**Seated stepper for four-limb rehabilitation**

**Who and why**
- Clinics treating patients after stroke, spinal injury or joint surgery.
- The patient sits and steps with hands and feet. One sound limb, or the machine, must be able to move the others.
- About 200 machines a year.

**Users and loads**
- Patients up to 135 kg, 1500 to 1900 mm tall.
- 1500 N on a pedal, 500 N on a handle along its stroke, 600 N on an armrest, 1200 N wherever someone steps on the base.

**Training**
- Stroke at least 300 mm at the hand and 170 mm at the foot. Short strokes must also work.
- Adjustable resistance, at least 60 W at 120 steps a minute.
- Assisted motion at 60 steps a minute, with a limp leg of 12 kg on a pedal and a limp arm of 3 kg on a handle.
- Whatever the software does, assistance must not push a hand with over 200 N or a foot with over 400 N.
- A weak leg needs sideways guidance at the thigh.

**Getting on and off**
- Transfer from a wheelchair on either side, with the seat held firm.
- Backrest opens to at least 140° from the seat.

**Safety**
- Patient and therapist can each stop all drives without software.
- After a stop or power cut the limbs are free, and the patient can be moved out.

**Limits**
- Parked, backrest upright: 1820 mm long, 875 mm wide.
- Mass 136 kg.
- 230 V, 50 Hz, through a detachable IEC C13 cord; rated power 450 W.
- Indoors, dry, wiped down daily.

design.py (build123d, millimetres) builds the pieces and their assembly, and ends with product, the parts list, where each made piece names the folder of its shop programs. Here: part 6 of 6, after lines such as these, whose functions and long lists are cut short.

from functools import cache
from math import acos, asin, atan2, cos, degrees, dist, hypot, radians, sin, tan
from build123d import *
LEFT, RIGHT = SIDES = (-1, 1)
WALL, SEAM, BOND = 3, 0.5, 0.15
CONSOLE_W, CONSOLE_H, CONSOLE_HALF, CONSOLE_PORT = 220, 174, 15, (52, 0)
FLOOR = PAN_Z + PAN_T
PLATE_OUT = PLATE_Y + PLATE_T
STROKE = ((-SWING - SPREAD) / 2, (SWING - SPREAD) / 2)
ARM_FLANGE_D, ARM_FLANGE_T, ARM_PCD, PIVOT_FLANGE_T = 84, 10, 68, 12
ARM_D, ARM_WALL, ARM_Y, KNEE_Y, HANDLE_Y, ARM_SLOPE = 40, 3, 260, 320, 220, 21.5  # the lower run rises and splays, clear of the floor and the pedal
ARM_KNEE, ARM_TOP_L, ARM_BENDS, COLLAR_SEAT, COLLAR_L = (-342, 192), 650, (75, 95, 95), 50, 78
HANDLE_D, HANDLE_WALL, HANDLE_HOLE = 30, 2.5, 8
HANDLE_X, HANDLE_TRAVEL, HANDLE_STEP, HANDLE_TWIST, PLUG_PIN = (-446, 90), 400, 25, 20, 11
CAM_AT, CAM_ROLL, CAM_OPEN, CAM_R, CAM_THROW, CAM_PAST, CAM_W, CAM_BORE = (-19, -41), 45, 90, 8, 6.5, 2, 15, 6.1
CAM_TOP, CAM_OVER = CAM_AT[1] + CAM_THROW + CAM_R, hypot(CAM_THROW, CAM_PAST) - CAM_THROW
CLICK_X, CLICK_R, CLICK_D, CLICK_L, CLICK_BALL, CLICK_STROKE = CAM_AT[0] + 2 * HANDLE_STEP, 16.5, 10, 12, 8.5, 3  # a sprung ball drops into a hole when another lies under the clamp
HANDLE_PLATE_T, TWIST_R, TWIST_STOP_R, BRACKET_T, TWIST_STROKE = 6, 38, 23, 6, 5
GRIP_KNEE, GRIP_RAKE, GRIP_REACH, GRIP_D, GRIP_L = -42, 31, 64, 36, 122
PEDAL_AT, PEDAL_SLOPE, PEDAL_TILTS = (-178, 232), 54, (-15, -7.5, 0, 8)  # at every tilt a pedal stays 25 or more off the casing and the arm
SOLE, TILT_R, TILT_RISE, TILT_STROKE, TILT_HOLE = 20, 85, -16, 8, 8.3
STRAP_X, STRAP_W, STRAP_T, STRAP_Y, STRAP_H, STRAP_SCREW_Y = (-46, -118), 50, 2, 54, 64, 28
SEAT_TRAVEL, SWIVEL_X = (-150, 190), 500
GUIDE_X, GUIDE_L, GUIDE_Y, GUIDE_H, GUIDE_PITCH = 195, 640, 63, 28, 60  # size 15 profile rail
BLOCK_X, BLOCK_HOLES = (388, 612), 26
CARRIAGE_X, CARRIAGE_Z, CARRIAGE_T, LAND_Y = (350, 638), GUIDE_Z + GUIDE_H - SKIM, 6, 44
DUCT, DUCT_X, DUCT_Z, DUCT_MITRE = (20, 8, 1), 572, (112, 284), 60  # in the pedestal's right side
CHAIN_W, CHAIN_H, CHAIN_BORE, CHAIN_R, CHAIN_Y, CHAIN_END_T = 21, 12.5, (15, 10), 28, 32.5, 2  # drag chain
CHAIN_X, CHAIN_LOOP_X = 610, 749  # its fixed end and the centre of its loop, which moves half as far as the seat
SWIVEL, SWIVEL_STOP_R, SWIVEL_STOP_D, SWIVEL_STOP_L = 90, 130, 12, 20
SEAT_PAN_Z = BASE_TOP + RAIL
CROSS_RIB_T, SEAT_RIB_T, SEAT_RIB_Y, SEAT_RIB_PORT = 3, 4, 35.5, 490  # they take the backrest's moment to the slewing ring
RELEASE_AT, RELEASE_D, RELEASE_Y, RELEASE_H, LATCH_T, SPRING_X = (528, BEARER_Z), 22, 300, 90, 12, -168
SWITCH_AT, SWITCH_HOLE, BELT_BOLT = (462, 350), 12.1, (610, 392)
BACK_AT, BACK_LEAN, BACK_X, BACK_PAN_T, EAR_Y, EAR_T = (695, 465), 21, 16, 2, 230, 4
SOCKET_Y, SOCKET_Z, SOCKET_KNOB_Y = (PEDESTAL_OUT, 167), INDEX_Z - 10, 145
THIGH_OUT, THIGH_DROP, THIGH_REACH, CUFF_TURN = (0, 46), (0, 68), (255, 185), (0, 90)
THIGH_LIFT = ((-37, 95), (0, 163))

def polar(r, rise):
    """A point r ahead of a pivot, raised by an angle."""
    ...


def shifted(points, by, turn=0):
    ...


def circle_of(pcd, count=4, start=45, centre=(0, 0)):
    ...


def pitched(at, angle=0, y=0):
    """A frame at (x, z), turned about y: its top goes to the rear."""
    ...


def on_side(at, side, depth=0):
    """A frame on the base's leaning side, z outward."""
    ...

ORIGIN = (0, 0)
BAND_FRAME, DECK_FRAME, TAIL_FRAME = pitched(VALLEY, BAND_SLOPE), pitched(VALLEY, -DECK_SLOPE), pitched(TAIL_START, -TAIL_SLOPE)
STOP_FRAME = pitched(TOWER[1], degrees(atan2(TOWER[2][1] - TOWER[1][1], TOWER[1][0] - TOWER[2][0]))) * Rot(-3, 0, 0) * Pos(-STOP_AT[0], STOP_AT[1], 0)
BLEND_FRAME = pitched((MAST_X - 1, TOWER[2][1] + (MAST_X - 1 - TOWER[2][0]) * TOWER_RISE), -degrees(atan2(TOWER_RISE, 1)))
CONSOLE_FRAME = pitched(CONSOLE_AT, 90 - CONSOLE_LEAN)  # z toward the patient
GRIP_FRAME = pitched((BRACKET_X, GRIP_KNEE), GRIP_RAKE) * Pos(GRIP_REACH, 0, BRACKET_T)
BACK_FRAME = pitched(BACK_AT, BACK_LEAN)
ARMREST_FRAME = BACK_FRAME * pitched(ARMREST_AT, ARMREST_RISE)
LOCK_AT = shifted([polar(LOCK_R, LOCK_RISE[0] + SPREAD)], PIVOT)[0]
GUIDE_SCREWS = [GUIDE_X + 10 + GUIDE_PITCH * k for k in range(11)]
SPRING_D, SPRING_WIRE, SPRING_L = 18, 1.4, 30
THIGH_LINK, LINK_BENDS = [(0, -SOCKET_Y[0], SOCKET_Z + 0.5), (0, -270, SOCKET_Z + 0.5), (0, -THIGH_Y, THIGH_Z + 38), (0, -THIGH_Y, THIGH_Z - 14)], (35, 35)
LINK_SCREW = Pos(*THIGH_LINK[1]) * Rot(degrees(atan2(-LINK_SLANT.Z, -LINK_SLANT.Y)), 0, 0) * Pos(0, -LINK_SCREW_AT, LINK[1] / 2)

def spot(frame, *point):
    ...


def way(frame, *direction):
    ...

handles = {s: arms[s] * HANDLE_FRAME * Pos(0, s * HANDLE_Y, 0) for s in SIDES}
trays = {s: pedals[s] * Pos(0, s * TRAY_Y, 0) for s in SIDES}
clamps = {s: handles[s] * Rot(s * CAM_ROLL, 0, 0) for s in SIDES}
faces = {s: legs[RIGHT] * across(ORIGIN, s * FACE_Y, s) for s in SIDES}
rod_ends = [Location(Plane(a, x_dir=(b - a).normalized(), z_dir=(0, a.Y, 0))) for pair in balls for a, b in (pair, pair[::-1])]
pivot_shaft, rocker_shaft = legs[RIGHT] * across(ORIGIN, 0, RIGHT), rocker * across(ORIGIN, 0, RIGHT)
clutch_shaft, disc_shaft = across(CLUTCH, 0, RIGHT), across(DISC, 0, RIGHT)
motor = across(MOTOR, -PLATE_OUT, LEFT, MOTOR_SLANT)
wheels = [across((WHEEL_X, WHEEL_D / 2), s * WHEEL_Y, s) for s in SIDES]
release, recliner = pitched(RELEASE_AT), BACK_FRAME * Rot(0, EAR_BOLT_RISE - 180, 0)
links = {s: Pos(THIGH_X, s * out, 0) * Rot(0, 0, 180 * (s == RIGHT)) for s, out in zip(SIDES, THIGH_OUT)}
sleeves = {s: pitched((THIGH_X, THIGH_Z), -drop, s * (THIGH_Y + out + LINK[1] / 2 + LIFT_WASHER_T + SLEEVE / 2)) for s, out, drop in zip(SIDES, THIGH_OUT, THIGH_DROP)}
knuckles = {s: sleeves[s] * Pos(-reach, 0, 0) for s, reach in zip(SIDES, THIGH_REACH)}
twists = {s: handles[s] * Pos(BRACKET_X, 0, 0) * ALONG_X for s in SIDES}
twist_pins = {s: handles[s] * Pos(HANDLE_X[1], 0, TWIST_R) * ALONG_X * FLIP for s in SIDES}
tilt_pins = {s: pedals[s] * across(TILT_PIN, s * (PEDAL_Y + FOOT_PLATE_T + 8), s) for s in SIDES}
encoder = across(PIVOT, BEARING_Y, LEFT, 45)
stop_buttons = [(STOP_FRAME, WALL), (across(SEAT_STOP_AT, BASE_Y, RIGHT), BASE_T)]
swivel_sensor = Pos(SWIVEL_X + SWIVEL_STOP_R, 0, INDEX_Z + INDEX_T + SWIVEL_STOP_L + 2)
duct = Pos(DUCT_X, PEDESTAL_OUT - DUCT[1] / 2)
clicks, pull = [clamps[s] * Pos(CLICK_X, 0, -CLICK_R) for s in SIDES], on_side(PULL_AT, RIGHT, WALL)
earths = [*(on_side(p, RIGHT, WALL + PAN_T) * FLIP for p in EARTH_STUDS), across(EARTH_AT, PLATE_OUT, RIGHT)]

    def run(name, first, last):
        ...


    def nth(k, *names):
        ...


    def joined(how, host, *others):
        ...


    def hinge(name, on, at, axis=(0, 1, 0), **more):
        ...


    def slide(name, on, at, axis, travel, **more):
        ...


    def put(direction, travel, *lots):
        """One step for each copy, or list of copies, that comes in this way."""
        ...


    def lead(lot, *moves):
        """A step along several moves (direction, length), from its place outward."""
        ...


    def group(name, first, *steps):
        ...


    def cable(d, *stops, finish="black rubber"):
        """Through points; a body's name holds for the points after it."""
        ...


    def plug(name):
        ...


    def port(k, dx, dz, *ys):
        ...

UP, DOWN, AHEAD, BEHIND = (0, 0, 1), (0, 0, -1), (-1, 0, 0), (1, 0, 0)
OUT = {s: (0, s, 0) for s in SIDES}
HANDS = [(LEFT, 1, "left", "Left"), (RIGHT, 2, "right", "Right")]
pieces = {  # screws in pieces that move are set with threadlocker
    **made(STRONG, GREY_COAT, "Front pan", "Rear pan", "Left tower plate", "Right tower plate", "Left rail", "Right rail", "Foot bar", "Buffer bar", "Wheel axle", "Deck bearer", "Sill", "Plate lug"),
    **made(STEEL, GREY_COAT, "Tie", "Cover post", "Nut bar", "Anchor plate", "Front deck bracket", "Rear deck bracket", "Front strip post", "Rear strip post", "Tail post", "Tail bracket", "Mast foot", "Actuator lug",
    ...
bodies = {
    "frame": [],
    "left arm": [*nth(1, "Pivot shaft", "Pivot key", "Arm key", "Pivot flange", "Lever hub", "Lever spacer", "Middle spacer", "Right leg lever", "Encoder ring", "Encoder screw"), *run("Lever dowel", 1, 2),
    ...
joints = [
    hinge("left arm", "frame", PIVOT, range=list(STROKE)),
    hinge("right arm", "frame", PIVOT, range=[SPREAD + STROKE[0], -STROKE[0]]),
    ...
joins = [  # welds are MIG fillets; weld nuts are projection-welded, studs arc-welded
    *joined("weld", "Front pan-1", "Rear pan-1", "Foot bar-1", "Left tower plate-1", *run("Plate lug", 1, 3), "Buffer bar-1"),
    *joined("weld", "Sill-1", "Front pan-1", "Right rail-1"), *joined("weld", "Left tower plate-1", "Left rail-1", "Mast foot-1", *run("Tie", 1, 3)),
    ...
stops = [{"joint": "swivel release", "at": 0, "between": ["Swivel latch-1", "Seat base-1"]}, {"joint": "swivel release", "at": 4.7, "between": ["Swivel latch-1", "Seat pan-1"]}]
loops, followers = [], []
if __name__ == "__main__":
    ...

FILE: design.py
    for s, k, hand, Hand in HANDS:
        arm, leg, out, drop, reach = f"{hand} arm", "right arm" if s == LEFT else "left arm", THIGH_OUT[k - 1], THIGH_DROP[k - 1], THIGH_REACH[k - 1]
        bodies[arm] += [f"{Hand} arm-1", *nth(k, "Arm flange", "Collar", "Collar screw", "Click body", "Liner", "Clamp pin", "Plunger guide"), *run("Arm screw", 4 * k - 3, 4 * k), *run("Arm dowel", 2 * k - 1, 2 * k), *run("Clamp lug", 2 * k - 1, 2 * k)]
        bodies[leg] += [*nth(k, "Pedal axle", "Axle washer", "Axle screw", "Pedal head", "Rod spacer", "Lower rod screw"), f"Rod ball-{2 * k - 1}"]
        bodies["seat swivel"] += nth(k, "Seat bearer", "Cross rib", "Seat rib", "Rib cable bush", "Swivel stop", "Bearer cable bush", "Hand rail plug", "Seat switch", "Recliner foot", "Recliner cover", "Belt screw", "Belt nut")
        bodies["seat slide"] += nth(k, "Thigh socket", "Socket nut", "Socket knob")
        bodies["backrest"] += nth(k, "Back ear", "Recliner arm", "Recliner pin", "Stop pin", "Armrest mount", "Armrest stud", "Armrest shim", "Armrest washer", "Armrest screw")
        bodies |= {
            f"{hand} rod": [f"Coupling rod-{k}", *run("Rod end", 2 * k - 1, 2 * k), *run("Rod nut", 2 * k - 1, 2 * k)], f"{hand} click": [f"Click ball-{k}"],
            f"{hand} clamp": [f"Clamp lever-{k}"], f"{hand} plunger": nth(k, "Clamp plunger", "Clamp spring", "Plunger cap"), f"{hand} twist pin": [f"Twist index pin-{k}"], f"{hand} tilt pin": [f"Tilt index pin-{k}"],
            f"{hand} handle slide": nth(k, "Handle tube", "Guide plug", "Plug pin", "Handle plate", "Twist stop", "Twist bush", "Twist washer", "Twist screw", "Twist index body"),
            f"{hand} handle twist": nth(k, "Grip bracket", "Grip core", "Foam grip", "Grip screw", "Glove", "Glove band", "Glove tab"),
            f"{hand} pedal": [f"{Hand} pedal cover-1", *nth(k, "Foot plate", "Tilt nut", "Tilt index body", "Pedal tray", "Strap tail"), *run("Foot strap", 2 * k - 1, 2 * k), *run("Strap flap", 2 * k - 1, 2 * k),
                              *run("Strap plate", 2 * k - 1, 2 * k), *run("Tray stud", 4 * k - 3, 4 * k), *run("Tray nut", 4 * k - 3, 4 * k)],
            f"{hand} armrest": [f"{Hand} armrest pad-1", *nth(k, "Armrest arm", "Armrest shelf", "Armrest hub", "Armrest nut", "Stop screw", "Roller nut", "Armrest roller")],  # the roller turns the stop screw, which sets the slope
            f"{hand} thigh link": [*nth(k, "Thigh link", "Link screw", "Friction washer"), f"Friction washer-{k + 2}"],
            f"{hand} thigh lift": [*nth(k, "Thigh sleeve", "Lift stud", "Lift nut", "Catch screw"), *run("Sleeve screw", 2 * k - 1, 2 * k)],
            f"{hand} thigh reach": nth(k, "Thigh rod", "Knuckle", "Knuckle pin"),
            f"{hand} cuff": nth(k, "Cuff stem", "Cuff knob", "Cuff band", "Cuff screw", "Thigh cuff"),
            f"{hand} wheel": [f"Wheel-{k}"],
        }
        joints += [
            hinge(f"{hand} rod", leg, spot(rod_ends[2 * k - 2])),  # both rod ends are balls, which take up the frame's errors
            hinge(f"{hand} clamp", arm, spot(clamps[s] * pitched(CAM_AT)), way(clamps[s], 0, -1, 0), range=[0, CAM_OPEN], holds_by=nth(k, "Plunger cap", "Clamp lever")),
            slide(f"{hand} plunger", arm, spot(clamps[s], CAM_AT[0], 0, -ARM_D / 2), way(clamps[s], 0, 0, -1), (-CAM_OVER, CAM_THROW - CAM_PAST)),  # cap, springs and plunger move as one
            slide(f"{hand} click", arm, spot(clicks[k - 1]), way(clamps[s], 0, 0, -1), (0, CLICK_STROKE)),
            slide(f"{hand} handle slide", arm, spot(handles[s]), way(handles[s], 1, 0, 0), (COLLAR_L - HANDLE_X[1], HANDLE_TRAVEL),
                  after={f"{hand} clamp": CAM_OPEN, f"{hand} plunger": CAM_THROW - CAM_PAST, f"{hand} click": HANDLE_D / 2 + CLICK_STROKE - CLICK_R}, holds_by=nth(k, "Clamp plunger", "Handle tube")),
            slide(f"{hand} twist pin", f"{hand} handle slide", spot(twist_pins[s]), way(twist_pins[s]), (0, TWIST_STROKE)),
            hinge(f"{hand} handle twist", f"{hand} handle slide", spot(twists[s]), way(twists[s]), range=[-HANDLE_TWIST, HANDLE_TWIST], after={f"{hand} twist pin": TWIST_STROKE},
                  holds_by=nth(k, "Twist index pin", "Grip bracket")),
            slide(f"{hand} tilt pin", f"{hand} pedal", spot(tilt_pins[s]), OUT[s], (0, TILT_STROKE)),
            hinge(f"{hand} pedal", leg, spot(trays[s]), range=[PEDAL_TILTS[0], PEDAL_TILTS[-1]], after={f"{hand} tilt pin": TILT_STROKE}, holds_by=nth(k, "Tilt index pin", "Pedal head")),
            hinge(f"{hand} armrest", "backrest", spot(ARMREST_FRAME, 0, s * EAR_Y, 0), range=[0, 90]),
            slide(f"{hand} thigh link", "seat slide", spot(links[s], *THIGH_LINK[0]), OUT[s], (-out, SOCKET_Y[1] - SOCKET_Y[0] - out), comes_out=True,
                  holds_by=nth(k, "Socket knob", "Thigh link")),
            hinge(f"{hand} thigh lift", f"{hand} thigh link", spot(sleeves[s]), range=list(THIGH_LIFT[k - 1]), holds_by=nth(k, "Friction washer", "Thigh sleeve")),
            slide(f"{hand} thigh reach", f"{hand} thigh lift", spot(knuckles[s]), way(sleeves[s], -1, 0, 0), (THIGH_REACH[1] - reach, THIGH_REACH[0] - reach),
                  after={f"{hand} thigh lift": drop + 30}, holds_by=[f"Sleeve screw-{2 * k - 1}", f"Thigh rod-{k}"]),
            hinge(f"{hand} cuff", f"{hand} thigh reach", spot(knuckles[s]), after={f"{hand} thigh lift": drop + 30}, holds_by=nth(k, "Cuff knob", "Knuckle")),
            hinge(f"{hand} wheel", "frame", spot(wheels[k - 1])),
        ]
        loops += [{"between": [f"{hand} rod", "rocker"], "at": spot(rod_ends[2 * k - 1]), "axis": [0, 1, 0]}]
        followers += [{"joint": f"{hand} plunger", "between": nth(k, "Plunger cap", "Clamp lever"), "toward": 1}, {"joint": f"{hand} click", "between": nth(k, "Click ball", "Handle tube"), "toward": -1}]
        stops += [{"joint": "seat swivel", "at": -s * SWIVEL, "between": [f"Swivel stop-{k}", "Swivel stop-3"]}]
        joins += [
            *joined("weld", "Front pan-1", *nth(k, "Port nut", "Earth stud"), *run("Pan nut", 9 * k - 8, 9 * k - 3)), *joined("weld", "Rear pan-1", *run("Pan nut", 9 * k - 2, 9 * k)),
            *joined("weld", f"{Hand} tower plate-1", *run("Cover post", 4 * k - 3, 4 * k)), [f"Front tread post-{k}", "Rear pan-1", "weld"], [f"Rear tread post-{k}", "Tail bracket-1", "weld"],
            *joined("weld", f"{Hand} rail-1", *nth(k, "Wheel axle", "Nut bar", "Front deck bracket", "Rear deck bracket", "Front strip post", "Rear strip post", "Tail post")),
            *joined("weld", f"Deck bearer-{k}", *nth(k, "Front deck bracket", "Rear deck bracket")), [f"Tail post-{k}", "Tail bracket-1", "weld"],
            *joined("weld", f"{Hand} arm-1", *nth(k, "Arm flange", "Plunger guide"), *run("Clamp lug", 2 * k - 1, 2 * k)), *joined("weld", f"{Hand} leg lever-1", *nth(k, "Pedal axle", "Pedal head")),
            *joined("weld", f"{Hand} pedestal side-1", *nth(1, "Carriage plate", "Pedestal front", "Pedestal back", "Index plate")), [f"Actuator lug-{k}", "Carriage plate-1", "weld"],
            *joined("weld", "Seat base-1", *nth(k, "Seat bearer", "Cross rib", "Seat rib", "Swivel stop"), *run("Recliner stud", 3 * k - 2, 3 * k)),
            *joined("weld", f"Cross rib-{k}", *run("Seat bearer", 1, 2), *run("Seat rib", 1, 2)), *joined("weld", f"Thigh socket-{k}", f"{Hand} pedestal side-1", f"Socket nut-{k}", "Index plate-1"),
            *joined("weld", f"Armrest mount-{k}", "Back beam-1", *nth(k, "Back ear", "Stop pin", "Armrest stud")), *joined("weld", f"Armrest arm-{k}", *nth(k, "Armrest hub", "Armrest nut", "Armrest shelf")),
            [*nth(k, "Lift stud", "Thigh sleeve"), "weld"], [*nth(k, "Handle tube", "Handle plate"), "weld"], [*nth(k, "Tilt nut", "Foot plate"), "weld"], [*nth(k, "Twist stop", "Handle plate"), "press"],
            [*nth(k, "Freewheel outer ring", "Freewheel pulley"), "press"], *joined("press", f"Lever dowel-{k}", "Lever hub-1", "Right leg lever-1"),
            *joined("press", f"Plug pin-{k}", *nth(k, "Handle tube", "Guide plug")), *joined("press", f"Knuckle pin-{k}", *nth(k, "Knuckle", "Thigh rod")), [f"Recliner pin-{k}", "Recliner shaft-1", "press"],
            *joined("press", "Pivot flange-1" if s == LEFT else "Cheek-1", *run("Arm dowel", 2 * k - 1, 2 * k)), *joined("press", f"Clamp pin-{k}", *run("Clamp lug", 2 * k - 1, 2 * k)),
            [*nth(k, "Seat bearer", "Bearer cable bush"), "press"], [*nth(k, "Seat rib", "Rib cable bush"), "press"], [*nth(k, "Click body", "Collar"), "press"], [f"Hand rail plug-{k}", "Hand rail-1", "press"],
            *joined("press", f"{Hand} tower plate-1", *run("Port bush", 3 * k - 2, 3 * k)),
            [f"Mast blend-{k}", f"{Hand} tower shell-1", "glue"],
            [f"{Hand} band-1", f"{Hand} nose shell-1", "glue"], [f"Deck trim-{k}", f"{Hand} skirt-1", "glue"], [f"{Hand} pedal cover-1", f"Foot plate-{k}", "glue"], [*nth(k, "Foam grip", "Grip core"), "glue"],
            [f"{Hand} armrest pad-1", f"Armrest arm-{k}", "glue"], [*nth(k, "Recliner cover", "Recliner foot"), "glue"], [*nth(k, "Thigh cuff", "Cuff band"), "glue"],
            [f"Strap tail-{k}", f"Strap flap-{2 * k - 1}", "sew"], *joined("sew", f"Glove band-{k}", *nth(k, "Glove", "Glove tab")), [f"Seat switch-{k}", "Seat base-1", "snap"],
            [*nth(k, "Glove band", "Foam grip"), "tie"], *([*nth(n, "Foot strap", "Strap flap"), "sew"] for n in (2 * k - 1, 2 * k)),
        ]

    def bearing(k):
        return nth(k, "Bearing outer ring", "Bearing inner ring")

    def housing(n, side):
        name, k = (f"Bearing housing-{n}", 2 * n - 1) if side == LEFT else (f"Floating housing-{n}", 2 * n)
        return [*group(name.lower(), name, *put(OUT[-side], 30, bearing(k))), *put(OUT[side], 200, f"@{name.lower()}", run("Housing screw", 4 * k - 3, 4 * k))]

    def keyed(shaft, key, frame, *steps):
        return group(shaft.lower(), shaft, *put(way(frame, 1, 0, 0), 20, key), *steps)

    def belts(*names):
        """Endless belts, slipped over their pulleys from the open right side."""
        return [{"put": [f"{name} belt-1"], "in_place": "wound"} for name in names]

    under_blocks = [f"Guide screw-{n}" for n, x in enumerate(2 * GUIDE_SCREWS, 1) if any(abs(x - at) < 36 for at in BLOCK_X)]
    inward = {s: way(on_side(ORIGIN, s), 0, 0, -1) for s in SIDES}
    order = [
        {"put": ["Rear pan-1"]}, *(step for s, k, *_ in HANDS for step in put(inward[s], 30, run("Pan nut", 9 * k - 2, 9 * k))), *put(DOWN, 30, ["Foot bar-2", "Anchor plate-1"]),
        *put(UP, 300, nth(1, "Left rail", "Right rail"), run("Actuator lug", 3, 4), *(run(name, 1, 2) for name in ("Nut bar", "Front deck bracket", "Rear deck bracket", "Deck bearer"))),
        *put(OUT[LEFT], 200, "Wheel axle-1"), *put(OUT[RIGHT], 200, "Wheel axle-2"),  # the guide seats are now milled and tapped on this bed; the later welds lie beyond their ends
        *group("front pan", "Front pan-1", *(step for s, k, *_ in HANDS for step in put(inward[s], 30, [*run("Pan nut", 9 * k - 8, 9 * k - 3), f"Port nut-{k}"])),
               *put(inward[RIGHT], 30, run("Earth stud", 1, 2)), *put(DOWN, 30, nth(1, "Foot bar", "Buffer bar"))),
        *put(AHEAD, 30, "@front pan"), *put(UP, 700, "Left tower plate-1", ["Sill-1", *run("Plate lug", 1, 3)], "Mast foot-1", "Mast-1",
             *(run(name, 1, 2) for name in ("Front strip post", "Rear strip post", "Tail post", "Front tread post")), "Tail bracket-1", run("Rear tread post", 1, 2)),
        *put(BEHIND, 50, "Mast cover-1"), *put(way(CONSOLE_FRAME), 100, "Console plate-1"),
        *put(OUT[LEFT], 200, run("Cover post", 1, 4)), *put(OUT[RIGHT], 200, run("Tie", 1, 3)),  # the frame is now welded; it is coated with its guide seats and earth pads masked
        *put(DOWN, 40, run("Foot nut", 1, 4), run("Levelling foot", 1, 4), "Mast cable bush-1"), *put(OUT[LEFT], 60, run("Port bush", 1, 3)),
        *(step for s, k, *_ in HANDS for step in put(OUT[s], 60, nth(k, "Wheel hub", "Wheel"), f"Wheel screw-{k}")),

        # The drive is built on the left plate; each shaft is dressed on the bench.
        *(step for n in range(1, 5) for step in housing(n, LEFT)), *put(AHEAD, 400, "Brake magnet-1", "Power supply-1"), *put(OUT[LEFT], 80, run("Magnet screw", 1, 2), run("Unit screw", 1, 4)),
        *keyed("Pulley shaft-2", "Pulley key-2", disc_shaft, *put(OUT[LEFT], 100, "Thrust ring-1"), *put(OUT[RIGHT], 100, "Disc hub-1", "Brake disc-1", run("Disc screw", 1, 4), "Thrust ring-3")),
        *lead("@pulley shaft-2", (OUT[RIGHT], 17), ((-0.65, 0, 0.76), 700)),
        *keyed("Rocker shaft-1", "Rocker key-1", rocker_shaft, *put(OUT[LEFT], 120, "Thrust ring-2"), *put(OUT[RIGHT], 120, *run("Rocker pulley", 1, 3), "Shim-1")),
        *(step for k in (1, 2) for step in group(f"freewheel {k}", f"Freewheel pulley-{k}", *put(OUT[RIGHT], 30, nth(k, "Freewheel outer ring", "Freewheel inner ring")))),
        *group("clutch shaft", "Pulley shaft-1", *put(OUT[LEFT], 100, "Short spacer-4", "@freewheel 2", "Freewheel spacer-1", "@freewheel 1", "Short spacer-3"), *put(way(clutch_shaft, 1, 0, 0), 20, "Pulley key-1")),
        *put(OUT[RIGHT], 200, "@rocker shaft-1", "@clutch shaft", *(nth(k, "Idler stud", "Idler roller") for k in (1, 2)), nth(1, "Long idler stud", "Long idler roller")),
        *put(OUT[LEFT], 200, [*run("Idler nut", 1, 2), "Idler nut-4"]), *belts("Reversing", "Forward"), *put(OUT[RIGHT], 200, "Main pulley-1", "Thrust ring-4"),
        *put(OUT[LEFT], 200, "Motor plate-1", run("Motor plate screw", 1, 4)), *put(OUT[RIGHT], 200, nth(1, "Gearmotor", "Gearmotor shaft")), *put(OUT[LEFT], 200, run("Motor screw", 1, 4)),
        *group("motor clutch", nth(1, "Clutch rotor", "Clutch field"), *put(OUT[LEFT], 30, "Motor pulley-1")), *put(OUT[RIGHT], 200, "@motor clutch"),
        *put(way(motor, 1, 0, 0), 40, "Clutch screw-1"), *belts("Motor", "Ribbed"),

        *group("right plate", "Right tower plate-1", *put(OUT[RIGHT], 60, run("Cover post", 5, 8), run("Port bush", 4, 6)),
               *put(OUT[LEFT], 60, "Lock cable bush-1", nth(1, "Tensioner stud", "Tensioner roller"), "Brake magnet-2"), *put(OUT[RIGHT], 60, "Idler nut-3", run("Magnet screw", 3, 4))),
        *lead("@right plate", (OUT[RIGHT], 40), (UP, 15), (OUT[RIGHT], 40), (UP, 700)),
        *put(OUT[RIGHT], 80, run("End washer", 9, 11), run("Tie screw", 1, 3), run("Plate screw", 1, 5), run("Mast screw", 1, 2), "Motor plate screw-5"), *put(UP, 100, run("Buffer", 1, 2)),
        *group("encoder ring", "Middle spacer-1", *put(OUT[LEFT], 30, "Encoder ring-1")), *put((0.7, 0, 0.7), 400, "@encoder ring", "Read head-1"),
        *(step for n in range(1, 5) for step in housing(n, RIGHT)),
        *put(OUT[LEFT], 80, "Speed sensor-1", "Sensor nut-1", run("Unit screw", 5, 6), run("Standoff", 1, 4)),
        *lead("Control board-1", (OUT[LEFT], 10), (UP, 500)), *put(OUT[LEFT], 80, run("Board screw", 1, 4)),
        *lead(nth(1, "Motor driver", "Stop relay"), (OUT[RIGHT], 20), (UP, 600)), *put(OUT[RIGHT], 200, "Brake resistor-1"),
        *group("boarding lock", "Lock barrel-1", *put(OUT[RIGHT], 20, "Lock nose-1"), *put(OUT[LEFT], 60, "Lock flange-1", nth(1, "Lock solenoid", "Lock pin"))), *lead("@boarding lock", (OUT[RIGHT], 40), (UP, 600)),
        *put(OUT[RIGHT], 80, run("Unit screw", 7, 14), run("Lock screw", 1, 4), *nth(3, "Earth lock washer", "Earth lug"), "Earth screw-1"),
        *put(inward[RIGHT], 30, *(run(name, 1, 2) for name in ("Earth lock washer", "Earth lug", "Earth nut"))), *put(OUT[RIGHT], 80, "Mains inlet-1"),
        *put(OUT[LEFT], 200, "Lever spacer-1"),
        *group("lever sleeve", "Lever sleeve-1", *put(OUT[RIGHT], 30, "Lever bush-1"), *put(OUT[LEFT], 30, "Lever bush-2")),
    ]
    for s, k, hand, Hand in HANDS:
        screws = run("Lever screw", 4 * k - 3, 4 * k)
        hub = put(OUT[LEFT], 80, *(["@lever sleeve", screws] if s == LEFT else ["Lever hub-1", screws, run("Lever dowel", 1, 2)]))
        order += [
            *put(OUT[s], 200, f"Short spacer-{k}", *([f"{name}-{k + n}" for n in (4, 6)] for name in ("End washer", "End screw"))),
            *group(f"{hand} rod", f"Coupling rod-{k}", *(step for n in (2 * k - 1, 2 * k) for step in put(way(rod_ends[n - 1], -1, 0, 0), 40, f"Rod nut-{n}", nth(n, "Rod end", "Rod ball"))),
                   *put(OUT[-s], 20, f"Rocker arm-{k}"), *put(OUT[s], 40, f"Upper rod screw-{k}")),
            *group(f"{hand} leg lever", f"{Hand} leg lever-1", *put(OUT[s], 40, f"Pedal head-{k}", f"Pedal axle-{k}"), *hub, *put(OUT[-s], 80, f"Rod spacer-{k}", f"@{hand} rod", f"Lower rod screw-{k}")),
            *lead(f"@{hand} leg lever", (OUT[s], 29 + 4 * s), (BEHIND, 15), (UP, 900)), *(step for copy in nth(k + 2, "End washer", "End screw") for step in lead(copy, (OUT[s], 24), (UP, 400))),
        ]
    order += [
        *keyed("Pivot shaft-1", "Pivot key-1", pivot_shaft), *put(OUT[RIGHT], 340, "@pivot shaft-1", "Thrust ring-5", "Bridge-1"),
        *group("pivot flange", "Pivot flange-1", *put(OUT[LEFT], 20, run("Arm dowel", 1, 2))), *put(OUT[LEFT], 100, "@pivot flange", "Arm key-1"),
        *group("cheek", "Cheek-1", *put(OUT[LEFT], 30, bearing(9)), *put(OUT[RIGHT], 20, run("Arm dowel", 3, 4))), *lead("@cheek", (OUT[RIGHT], 20), (BEHIND, 8), (UP, 700)),
        *(step for s, k, *_ in HANDS for step in put(OUT[s], 100, nth(k, "End washer", "Bridge washer"), nth(k, "End screw", "Bridge screw"))), *put(way(encoder, 1, 0, 0), 200, "Encoder screw-1"),

        *(step for k in (1, 2) for step in lead([f"Guide rail-{k}", *run("Guide block", 2 * k - 1, 2 * k)], (AHEAD, 18), (UP, 60), (AHEAD, 40), (UP, 220))),
        *put(UP, 300, [screw for screw in run("Guide screw", 1, 2 * len(GUIDE_SCREWS)) if screw not in under_blocks]),
        *(step | {"aside": {runner: [-GUIDE_PITCH, 0, 0] for runner in run("Guide block", 1, 4)}} for step in put(UP, 300, under_blocks)),
        *group("carriage", "Carriage plate-1", *put(UP, 220, nth(1, "Left pedestal side", "Right pedestal side"), nth(1, "Pedestal front", "Pedestal back"), "Index plate-1", "Swivel stop-3"),
               *put(OUT[LEFT], 130, "Thigh socket-1"), *put(OUT[RIGHT], 130, "Thigh socket-2", "Cable duct-1"), *put(BEHIND, 30, run("Socket nut", 1, 2)),
               {"put": ["Duct sleeve-1"], "in_place": "threaded"}, *put(BEHIND, 300, "Pedestal apron-1"), *put(DOWN, 120, run("Actuator lug", 1, 2), nth(1, "Seat actuator", "Actuator rod")),
               *put(OUT[LEFT], 130, nth(1, "Clevis pin", "Pedestal screw")), *put(OUT[RIGHT], 130, "Pedestal screw-2"), *put(DOWN, 60, "Clevis clip-1")),
        *lead("@carriage", (UP, 50), (AHEAD, 130), (UP, 300)), *put(UP, 230, run("Block screw", 1, 16)), *put(OUT[LEFT], 300, "Clevis pin-2"), *put(UP, 300, "Clevis clip-2"),
        *lead(nth(1, "Drag chain", "Chain head"), (UP, 1), (BEHIND, 70), (UP, 300)), *put(UP, 300, run("Chain screw", 3, 4)),
        *(step | {"aside": {copy: [SEAT_TRAVEL[0], 0, 0] for copy in bodies["seat slide"] if not copy.startswith(("Swivel outer", "Outer ring", "Socket knob"))}} for step in put(UP, 300, run("Chain screw", 1, 2))),
        *put(way(DECK_FRAME, 1, 0, 0), 1100, "Channel strip-1"), *put(way(DECK_FRAME), 200, run("Strip screw", 1, 4)), *put(way(TAIL_FRAME), 100, "Tail tread-1", run("Tread screw", 1, 4)),
        *(step for s, k, hand, Hand in HANDS for step in group(f"{hand} skirt", f"{Hand} skirt-1", *put(UP, 100, f"Deck trim-{k}")) + lead(f"@{hand} skirt", (UP, 36), (OUT[s], 300))),
        *put(way(pull), 60, nth(1, "Pull bush", "Pull knob")), *put(inward[RIGHT], 30, "Pull nut-1"),
        *group("tail", "Tail cover-1", *put(UP, 60, "Tail deck-1")), *put(UP, 320, "@tail"), *put(way(TAIL_FRAME), 100, run("Tail screw", 1, 4)),
        *put(UP, 60, nth(1, "Swivel outer ring", "Swivel inner ring"), run("Outer ring screw", 1, 6)),
        *group("seat base", "Seat base-1", *put(UP, 100, *(run(name, 1, 2) for name in ("Seat bearer", "Seat rib", "Cross rib"))), *put(DOWN, 30, run("Swivel stop", 1, 2)),
               *put(OUT[LEFT], 40, run("Recliner stud", 1, 3)), *put(OUT[RIGHT], 40, run("Recliner stud", 4, 6)),
               *put(UP, 60, "Swivel sensor-1", "Sensor nut-2"), *put(OUT[RIGHT], 60, "Stop button-2"), *put(OUT[LEFT], 45, "Stop button nut-2", "Flange screw-1"),
               *(step for s, k, *_ in HANDS for step in (
                   *lead(nth(k, "Recliner foot", "Recliner arm"), (OUT[-s], 26), (UP, 100)), *put((0, 0.8 * s, 0.6), 100, nth(1, "Belt buckle", "Buckle button") if s == LEFT else "Belt retractor-1"),
                   *put(OUT[s], 40, nth(k, "Belt screw", "Seat switch")), *put(OUT[-s], 20, f"Rib cable bush-{k}"),
                   *put(OUT[-s], 50, run("Recliner washer", 3 * k - 2, 3 * k), run("Recliner nut", 3 * k - 2, 3 * k), nth(k, "Belt nut", "Bearer cable bush"))))),
        *group("seat cushion", "Seat pan-1", *put(DOWN, 30, "Hand rail-1"), *put(UP, 30, run("Seat nut", 1, 4), "Seat cushion-1"), *put(BEHIND, 30, run("Hand rail plug", 1, 2))),
        *put(UP, 200, "@seat base", run("Inner ring screw", 1, 6), "Swivel latch-1"), *put(OUT[LEFT], 420, "Release lever-1"), *put(AHEAD, 120, "Release grip-1"), *put(OUT[RIGHT], 30, "Release lever plug-1"),
        *put(UP, 200, ["Latch pin-1", "Latch spring-1"], "@seat cushion"), *(step for s, k, *_ in HANDS for step in lead([f"Seat bolt-{k}", f"Seat bolt-{k + 2}"], (DOWN, 60), (OUT[s], 200))),

        *lead("Right tower shell-1", (UP, 60), ((-0.1, 0, 1), 750)), *put(way(STOP_FRAME), 60, "Stop button-1"), *lead("Stop button nut-1", (way(STOP_FRAME), -35), (OUT[LEFT], 52), (way(STOP_FRAME), 100)),
        *lead("Left tower shell-1", (UP, 60), ((-0.1, 0, 1), 750)), *put(way(BLEND_FRAME), 60, run("Mast blend", 1, 2)),
        *group("console", "Touch panel-1", *put(way(CONSOLE_FRAME), 30, "Console front-1")),
        *put(way(CONSOLE_FRAME), 100, "Console back-1", "@console"), *put(way(CONSOLE_FRAME, 0, 0, -1), 80, run("Console screw", 1, 4)),
    ]
    studs, armrests = [], []
    for s, k, hand, Hand in HANDS:
        out, along, under, aside, grip = OUT[s], way(twists[s]), way(clamps[s], 0, 0, -1), way(clamps[s], 0, s, 0), handles[s] * GRIP_FRAME
        sole, toe = way(trays[s]), way(trays[s], -1, 0, 0)
        order += [
            *group(f"{hand} nose", f"{Hand} nose shell-1", *put(UP, 100, f"{Hand} band-1")),
            *put(out, 400, run("Tower screw", 4 * k - 3, 4 * k), f"@{hand} nose"), *put(way(on_side(ORIGIN, s)), 100, run("Side screw", 6 * k - 5, 6 * k)),
            *(step for n in (2 * k - 1, 2 * k) for step in group(f"strap plate {n}", f"Strap plate-{n}", *put(sole, 30, run("Tray stud", 2 * n - 1, 2 * n)))),
            *group(f"{hand} instep strap", f"Foot strap-{2 * k - 1}", *put(toe, 60, f"Strap flap-{2 * k - 1}"), *put(out, 20, f"Strap tail-{k}"), *lead(f"@strap plate {2 * k - 1}", (sole, 20), (toe, 60))),
            *group(f"{hand} toe strap", f"Foot strap-{2 * k}", *put(toe, 60, f"Strap flap-{2 * k}"), *lead(f"@strap plate {2 * k}", (sole, 20), (toe, 60))),
            *group(f"{hand} pedal", f"Foot plate-{k}", *lead(f"Tilt nut-{k}", (sole, -80)), *put(sole, 100, f"Pedal tray-{k}", f"@{hand} instep strap", f"@{hand} toe strap"),
                   *lead(run("Tray nut", 4 * k - 3, 4 * k), (sole, -100)),
                   *lead(nth(k, "Tilt index body", "Tilt index pin"), (out, 22), (sole, -80)), *put(out, 80, f"{Hand} pedal cover-1")),
            *put(out, 300, f"@{hand} pedal", f"Axle washer-{k}", f"Axle screw-{k}"),
            *group(f"{hand} grip", f"Grip core-{k}", *put(way(grip, 0, 0, -1), 140, f"Foam grip-{k}", f"Grip bracket-{k}", f"Grip screw-{k}")),
            *group(f"{hand} handle", f"Handle tube-{k}", *put(along, 30, f"Handle plate-{k}", f"Twist stop-{k}", f"@{hand} grip", *nth(k, "Twist bush", "Twist washer", "Twist screw")),
                   *put(way(twist_pins[s]), 600, nth(k, "Twist index body", "Twist index pin"), *nth(k, "Collar", "Liner", "Guide plug")), *put(aside, 40, f"Plug pin-{k}")),
            *group(f"{hand} arm", f"{Hand} arm-1", *put(OUT[-s], 20, f"Arm flange-{k}"), *put(under, 80, f"Plunger guide-{k}", run("Clamp lug", 2 * k - 1, 2 * k)), *put(along, 560, f"@{hand} handle"),
                   *put(way(clamps[s]), 40, f"Collar screw-{k}"), *put(under, 80, nth(k, "Click body", "Click ball"), *nth(k, "Clamp plunger", "Clamp spring", "Plunger cap", "Clamp lever")), *put(aside, 60, f"Clamp pin-{k}")),
            *put(out, 200, f"@{hand} arm"),
            *(step for screw, at in zip(run("Arm screw", 4 * k - 3, 4 * k), circle_of(ARM_PCD)) for step in lead(screw, (out, 45), (way(faces[s], *at, 0), 1), (out, 150))),
            *lead(f"Access panel-{k}", (out, 12), (UP, 72), (BEHIND, 250), (out, 150)), *put(way(on_side(ORIGIN, s)), 40, [*run("Panel screw", 3 * k - 2, 3 * k), f"Port screw-{k}"]),
            {"put": [f"Glove band-{k}"], "in_place": "wound"}, *put(way(grip, 1, 0, 0), 160, f"Glove tab-{k}", f"Glove-{k}"),
            *group(f"{hand} armrest", f"Armrest arm-{k}", *put(out, 20, nth(k, "Armrest hub", "Armrest nut", "Armrest shelf")), *put(way(ARMREST_FRAME, -1, 0, 0), 250, *nth(k, "Stop screw", "Roller nut", "Armrest roller"))),
        ]
        studs += put(out, 40, *nth(k, "Armrest mount", "Back ear"), nth(k, "Stop pin", "Armrest stud"))
        armrests += put(out, 40, f"Armrest shim-{k}", f"@{hand} armrest", f"Armrest washer-{k}", f"Armrest screw-{k}")
    order += [
        *group("backrest", "Back beam-1", *put(way(BACK_FRAME, 1, 0, 0), 40, "Back hoop-1", "Back pan-1"), *studs, *armrests),
        *put(way(BACK_FRAME), 200, "@backrest"), *put(OUT[RIGHT], 560, "Recliner shaft-1"),
        *put(way(recliner, 0, 0, -1), 100, run("Recliner pin", 1, 2)), *put(way(BACK_FRAME, -1, 0, 0), 120, "Back cushion-1"),
    ]
    for s, k, hand, Hand in HANDS:
        out, ahead = OUT[s], way(sleeves[s], -1, 0, 0)
        order += [
            *put(out, 100, run("Ear screw", 3 * k - 2, 3 * k), f"Recliner cover-{k}", f"{Hand} armrest pad-1"),
            *group(f"{hand} cuff", f"Cuff stem-{k}", *put(OUT[-s], 120, f"Cuff band-{k}", f"Cuff screw-{k}", f"Thigh cuff-{k}")),
            *group(f"{hand} thigh support", f"Thigh sleeve-{k}", *put(OUT[-s], 60, *nth(k, "Lift stud", "Friction washer", "Thigh link"), f"Friction washer-{k + 2}"),
                   *put(way(links[s] * LINK_SCREW), 30, f"Link screw-{k}"), *put(ahead, 200, f"Thigh rod-{k}", f"Knuckle-{k}"),
                   *put(way(sleeves[s]), 40, f"Knuckle pin-{k}"), *put(OUT[-s], 40, f"Lift nut-{k}", f"@{hand} cuff"), *put(out, 60, [*nth(k, "Cuff knob", "Catch screw"), *run("Sleeve screw", 2 * k - 1, 2 * k)])),
            *put(out, 200, f"@{hand} thigh support"), *lead(f"Socket knob-{k}", (BEHIND, 40), (out, 400)),
        ]
    order += put(OUT[RIGHT], 100, "Handwheel-1")

    # Rails
    #   230 V, 2.2 A: fused and switched inlet to the power supply, 3 x 1 mm2. Earth goes to a stud of its own in the welded frame; a second stud bonds the right tower plate.
    #   24 V, 18.7 A: power supply to the stop relay and the motor driver (10 A, 17 A peak), 2 x 2.5 mm2, and to the control board (7.2 A at most, fused at 8 A), 2 x 1 mm2.
    #   5 V, 0.5 A: converter on the control board, for its controller and the encoder.
    # Loads and inputs, each on the keyed plug that PLUGS names
    #   Gearmotor, with Hall sensors: motor driver, which takes speed, direction, enable and the therapist's torque limit from plug "driver", and reports its current and faults there.
    #     A rise of current is a spasm: the controller stops and opens the clutch. Whatever the controller does, the clutch slips at 15 N m at most.
    #   Brake resistor, 4 A: the driver's chopper switches it across the 24 V rail from 26.5 V on, when the levers or the patient drive the motor; 2 x 1 mm2.
    #   Brake magnets, 1.5 A each, motor clutch, 0.6 A, and lock solenoid, 0.5 A: low-side switches with freewheel diodes. The right magnet's plug is wired the other way round, so that north faces south.
    #   Boarding lock: open without current. The controller shoots it only with the levers at rest at one of its holes. After a stop or a mains cut the bolt is back,
    #     clutch and brake are off, and the levers are free in the hand.
    #   Seat actuator, 2.5 A: H-bridge on plug "seat", worked from the two seat switches, and only while the swivel sensor finds the seat straight.
    #     Without current the pull knob on the right skirt frees it, through a Bowden cable.
    #   Encoder, speed sensor and touch panel: inputs and serial line of the controller.
    #   Stop buttons, on the tower and beside the patient's right hip, two contacts each: one loop breaks the plus of a relay on the board, the other the minus of a second.
    #     In series these feed the stop relay's coil, the clutch, the lock and the seat's H-bridge. A short between the loops blows their fuse; one within a loop
    #     leaves the other working, and the controller, which reads both, refuses to start again.
    def to_seat(k):
        """The way of the k-th cable along the floor, through the drag chain, up the duct and through the swivel."""
        x, y, side = DUCT_X + 5.5 * (1 - k), CHAIN_Y + 4.5 * (1 - k), RIGHT if k else LEFT
        middle, out, up = FLOOR + CHAIN_H / 2 + CHAIN_R, duct.position.Y, SWIVEL_X + (8 if k == 1 else -2)
        low, high = middle - CHAIN_R, middle + CHAIN_R
        loop = [(a, y, z) for a, z in shifted([polar(CHAIN_R, rise) for rise in range(270, 89, -30)], (CHAIN_LOOP_X, middle))]
        return [*port(0, 0, 5 * k - 9, -56, -10), (-275, y - 8, 34), (200, y - 6, 33), (CHAIN_X - 50, y, low), *loop[:4],
                "seat slide", *loop[4:], (CARRIAGE_X[1] - 6, y, high), (x + 26, y - 9, high + 1), (x + 7, y - 12, 103), (x, 36, 113), (x, 52, 113), (x, 68, 110), (x, 79, 113),
                (x, out, DUCT_Z[0] + 11), (x, out, DUCT_Z[1] - 11), (x, 78, 284), (x - 8, 58, 288), (up + 14, 22 + 7 * side, 286), (up, 2 + 12 * side, 306), "seat swivel", (up, 13 * side, 325)]

    def to_flange(side, z):
        """Through a seat rib and a bearer."""
        return [(x, side * y, z) for x, y in ((SEAT_RIB_PORT, 31), (SEAT_RIB_PORT, 44), (476, 74), (SWITCH_AT[0], 104), (SWITCH_AT[0], 156))]

    cables = [  # they are tied to the frame along their way
        cable(6, (-400, 129, 70), (-400, 105, 69), (-350, 85, 64), *port(0, -4, 2, 62, 30), (-333, 0, 62), (-333, -26, 62)),
        cable(3, (-415, 129, 70), (-416, 114, 70), (-434, 116, 76), (-436, 145, 79), spot(earths[0], 6, 0, 2), finish="green plastic"),
        cable(3, spot(earths[1], -6, 0, 2), (-462, 140, 112), (-476, 90, 90), (-484, 60, 73), spot(earths[2], 6, 0, 2), finish="green plastic"),
        cable(5, spot(pull, 0, 0, -28), (836, 90, 104), (880, 42, 108), (1000, 38, 105), (1106, 35, 103)),
        cable(5, (-333, -26, 135), (-333, -4, 139), (-331, 2, 158), *port(1, -5, -2, -25, -60), (-345, -105, 182), *plug("supply")[::-1]),
        cable(6, (-333, -26, 110), (-333, -2, 116), *port(1, 2, -6, 30, 58), (-335, 80, 162), (-340, 82, 143)),
        cable(6, (-361, 75, 120), (-390, 72, 124), (-410, 68, 150), (-410, 68, 171)),
        cable(7, (-420, 68, 239), (-420, 66, 300), (-385, 62, 450), (-290, 64, 505), (-235, 78, 484), *port(2, -2, -6, 56, 15), (-165, -15, 470), (-79, -15, 462)),
        cable(5, *plug("driver"), (-365, -112, 192), *port(1, 0, 7, -60, 56), (-345, 72, 195), (-373, 70, 200)),
        cable(5, (-373, 70, 226), (-345, 70, 226), (-305, 66, 228), (-283, 63, 216), (-280, 62, 197)),
        cable(4, *plug("relay"), (-365, -122, 186), *port(1, 8, 2, -60, 60), (-312, 78, 150), (-329, 80, 130)),
        cable(4, *plug("console"), (-460, -100, 220), (-445, -60, 320), (-380, -58, 462), (-290, -60, 515), (-230, -72, 496), *port(2, 0, 8, -56, -30), (-185, -10, 545), (-150, 0, 615),
              (-85, 0, 620), (-56, 0, 630), (-56, 0, 660), (-64, 0, 755), *(spot(CONSOLE_FRAME, *CONSOLE_PORT, z - CONSOLE_HALF) for z in (-5, WALL))),
        cable(4, *plug("stop"), (-446, -100, 220), (-438, -60, 320), (-376, -58, 456), (-290, -60, 508), (-235, -72, 488), *port(2, -7, 2, -56, -25),
              (-190, -2, 550), (-155, 8, 618), (-90, 14, 624), *(spot(STOP_FRAME, 0, 0, z) for z in (-48, -36))),
        cable(4, *plug("clutch"), (-432, -100, 220), (-431, -60, 320), (-372, -58, 450), (-290, -60, 500), (-228, -78, 482), *port(2, 7, 1, -56, 56), (-170, 68, 512), (-135, 66, 537)),
        cable(4, *plug("left magnet"), (-335, -100, 140), (-312, -78, 92), *port(0, 0, 9, -56, -38), (-292, -20, 54), (-279, -20, 63)),
        cable(4, *plug("right magnet"), (-338, -100, 128), (-306, -80, 88), *port(0, 8, 5, -56, -10), (-292, 16, 54), (-279, 20, 63)),
        cable(4, *plug("lock"), (-345, -102, 118), (-322, -80, 88), *port(0, -8, 5, -56, -30), (-300, 12, 38), (-250, 18, 32), (-160, 20, 36), (LOCK_AT[0], 22, 95), *((LOCK_AT[0], y, LOCK_AT[1]) for y in (36, PLATE_OUT))),
        cable(5, *plug("seat"), (-350, -105, 100), (-325, -84, 66), *port(0, -8, -5, -56, -36), (-290, -14, 36), (-200, -18, 33), (200, -28, 33), (880, -32, 33), (935, -28, 95), (965, -12, 115), (991, -10, 115)),
        cable(4, *plug("encoder"), (-360, -105, 85), (-310, -84, 60), *port(0, 8, -5, -56, -40), (-278, -28, 35), (-200, -28, 33), (25, -35, 33), (50, -35, 42), (52, -35, 59)),
        cable(4, *plug("speed"), (-395, -108, 75), (-330, -85, 36), (-270, -56, 34), (-160, -56, 40), (-115, -60, 105), (-110, -86, 140), (-110, -82, 162), (-110, -64, 162)),
        cable(3.5, *plug("switches"), (-375, -108, 80), (-322, -84, 52), *to_seat(0), (495, -19, 343), *to_flange(LEFT, 350), (462, -217, 348)),
        cable(3.5, *plug("swivel"), (-395, -114, 84), (-322, -90, 57), *to_seat(1), (508, 15, 360), (528, 14, 368), (600, 3, 368), (624, 0, 366), spot(swivel_sensor, 0, 0, 26)),
        cable(4, *plug("seat stop"), (-410, -122, 130), (-322, -96, 64), *to_seat(2), (495, 19, 343), *to_flange(RIGHT, 350), (467, 168, 351), (486, 176, 354), *(spot(stop_buttons[1][0], 0, 0, z) for z in (-48, -36))),
        cable(3.5, "seat swivel", (462, -217, 352), *to_flange(LEFT, 354)[::-1], (484, -17, 347), (480, -10, 334), (479, 0, 329), (480, 10, 334), (484, 17, 347), *to_flange(RIGHT, 354), (462, 217, 352)),
    ]

    product = {
        "name": "Seated four-limb rehabilitation stepper",
        "yearly": 200,
        "pieces": pieces,
        "bodies": bodies,
        "joins": joins,
        "joints": joints,
        "stops": stops,
        "loops": loops,
        "followers": followers,
        # Levers to brake disc: 2.07 (rods, mean) x 56/28 x 220/40 = 23. At full current 0.29 T brakes the disc with about 3.1 N m: 17 N m at the freewheels and 70 N m at the levers,
        # which is 76 W at 120 steps a minute; it rises with the square of the pace, to 100 W at 138.
        "couples": [
            {"follows": "forward freewheel", "drive": "rocker", "between": ["Freewheel pulley-2", "Rocker pulley-2"], "belt": "Forward belt-1"},
            {"follows": "reversing freewheel", "drive": "rocker", "between": ["Freewheel pulley-1", "Rocker pulley-1"], "belt": "Reversing belt-1", "crossed": True},  # it runs on the belt's outer teeth
            {"follows": "motor", "drive": "rocker", "between": ["Motor pulley-1", "Rocker pulley-3"], "belt": "Motor belt-1"},
            {"follows": "disc", "drive": "flywheel", "between": ["Disc hub-1", "Main pulley-1"], "belt": "Ribbed belt-1"},
            *({"follows": f"idler {k}", "drive": "rocker", "between": [f"Idler roller-{k}", "Rocker pulley-1"], "belt": "Reversing belt-1"} for k in (1, 2)),
            {"follows": "idler 3", "drive": "flywheel", "between": ["Tensioner roller-1", "Main pulley-1"], "belt": "Ribbed belt-1", "crossed": True},  # the tensioner runs on the belt's back
            {"follows": "idler 4", "drive": "rocker", "between": ["Long idler roller-1", "Rocker pulley-2"], "belt": "Forward belt-1"},
        ],
        "springs": [{"copy": "Latch spring-1", "from": ["swivel release", [RELEASE_AT[0] + SPRING_X, 0, SEAT_PAN_Z - SPRING_L]], "to": ["seat swivel", [RELEASE_AT[0] + SPRING_X, 0, SEAT_PAN_Z]]}],
        "drives": [  # levers: the motor gives 0.64 N m x 36 (worm) x 0.7 x 56/22 (belt) x 1.96 (rods, least) = 80 N m, but the clutch slips at 15 x 56/22 x 1.96 to 2.34 = 75 to 89 N m
            {"joint": "left arm", "by": ["Gearmotor-1", "Gearmotor shaft-1"], "rated": 75, "peak": 89, "speed": 100},
            {"joint": "seat slide", "by": ["Seat actuator-1", "Actuator rod-1"], "rated": 1500, "peak": 2000, "speed": 15, "brake": True},
            {"joint": "lock", "by": ["Lock solenoid-1", "Lock pin-1"], "rated": 5, "peak": 15, "speed": 100},
        ],
        "tools": [*({"on": f"Foam grip-{k}", "at": spot(handles[s] * GRIP_FRAME, 0, 0, GRIP_L / 2), "payload_kg": 3} for s, k, *_ in HANDS),  # a limp arm, and a limp leg
                  *({"on": f"Pedal tray-{k}", "at": spot(trays[s], STRAP_X[0], 0, SOLE), "payload_kg": 12} for s, k, *_ in HANDS)],
        "tolerances": {"together": [["Lever hub", "Right leg lever"]]},  # their dowel holes are reamed through both, once they are screwed together
        "cables": cables,
        "order": order,
        "show": [
            {"move": {"seat slide": 90, "left clamp": CAM_OPEN, "right clamp": CAM_OPEN, "left thigh lift": 30, "right thigh lift": 98, "left cuff": -30}, "seconds": 1},
            {"move": {"left handle slide": 6 * HANDLE_STEP, "right handle slide": 6 * HANDLE_STEP}, "seconds": 0.7},
            {"move": {"left clamp": 0, "right clamp": 0}, "seconds": 0.3},
            *({"move": {"left arm": STROKE[k % 2], "flywheel": 200 * (k + 1)}, "seconds": 0.9} for k in range(5)),
        ],
        "carries": [{"on": ["Seat cushion-1"], "newtons": 1620}],
        "spec": {"grams": 136000, "size": [1820, 875, None], "volts": 230, "watts": 450},
    }
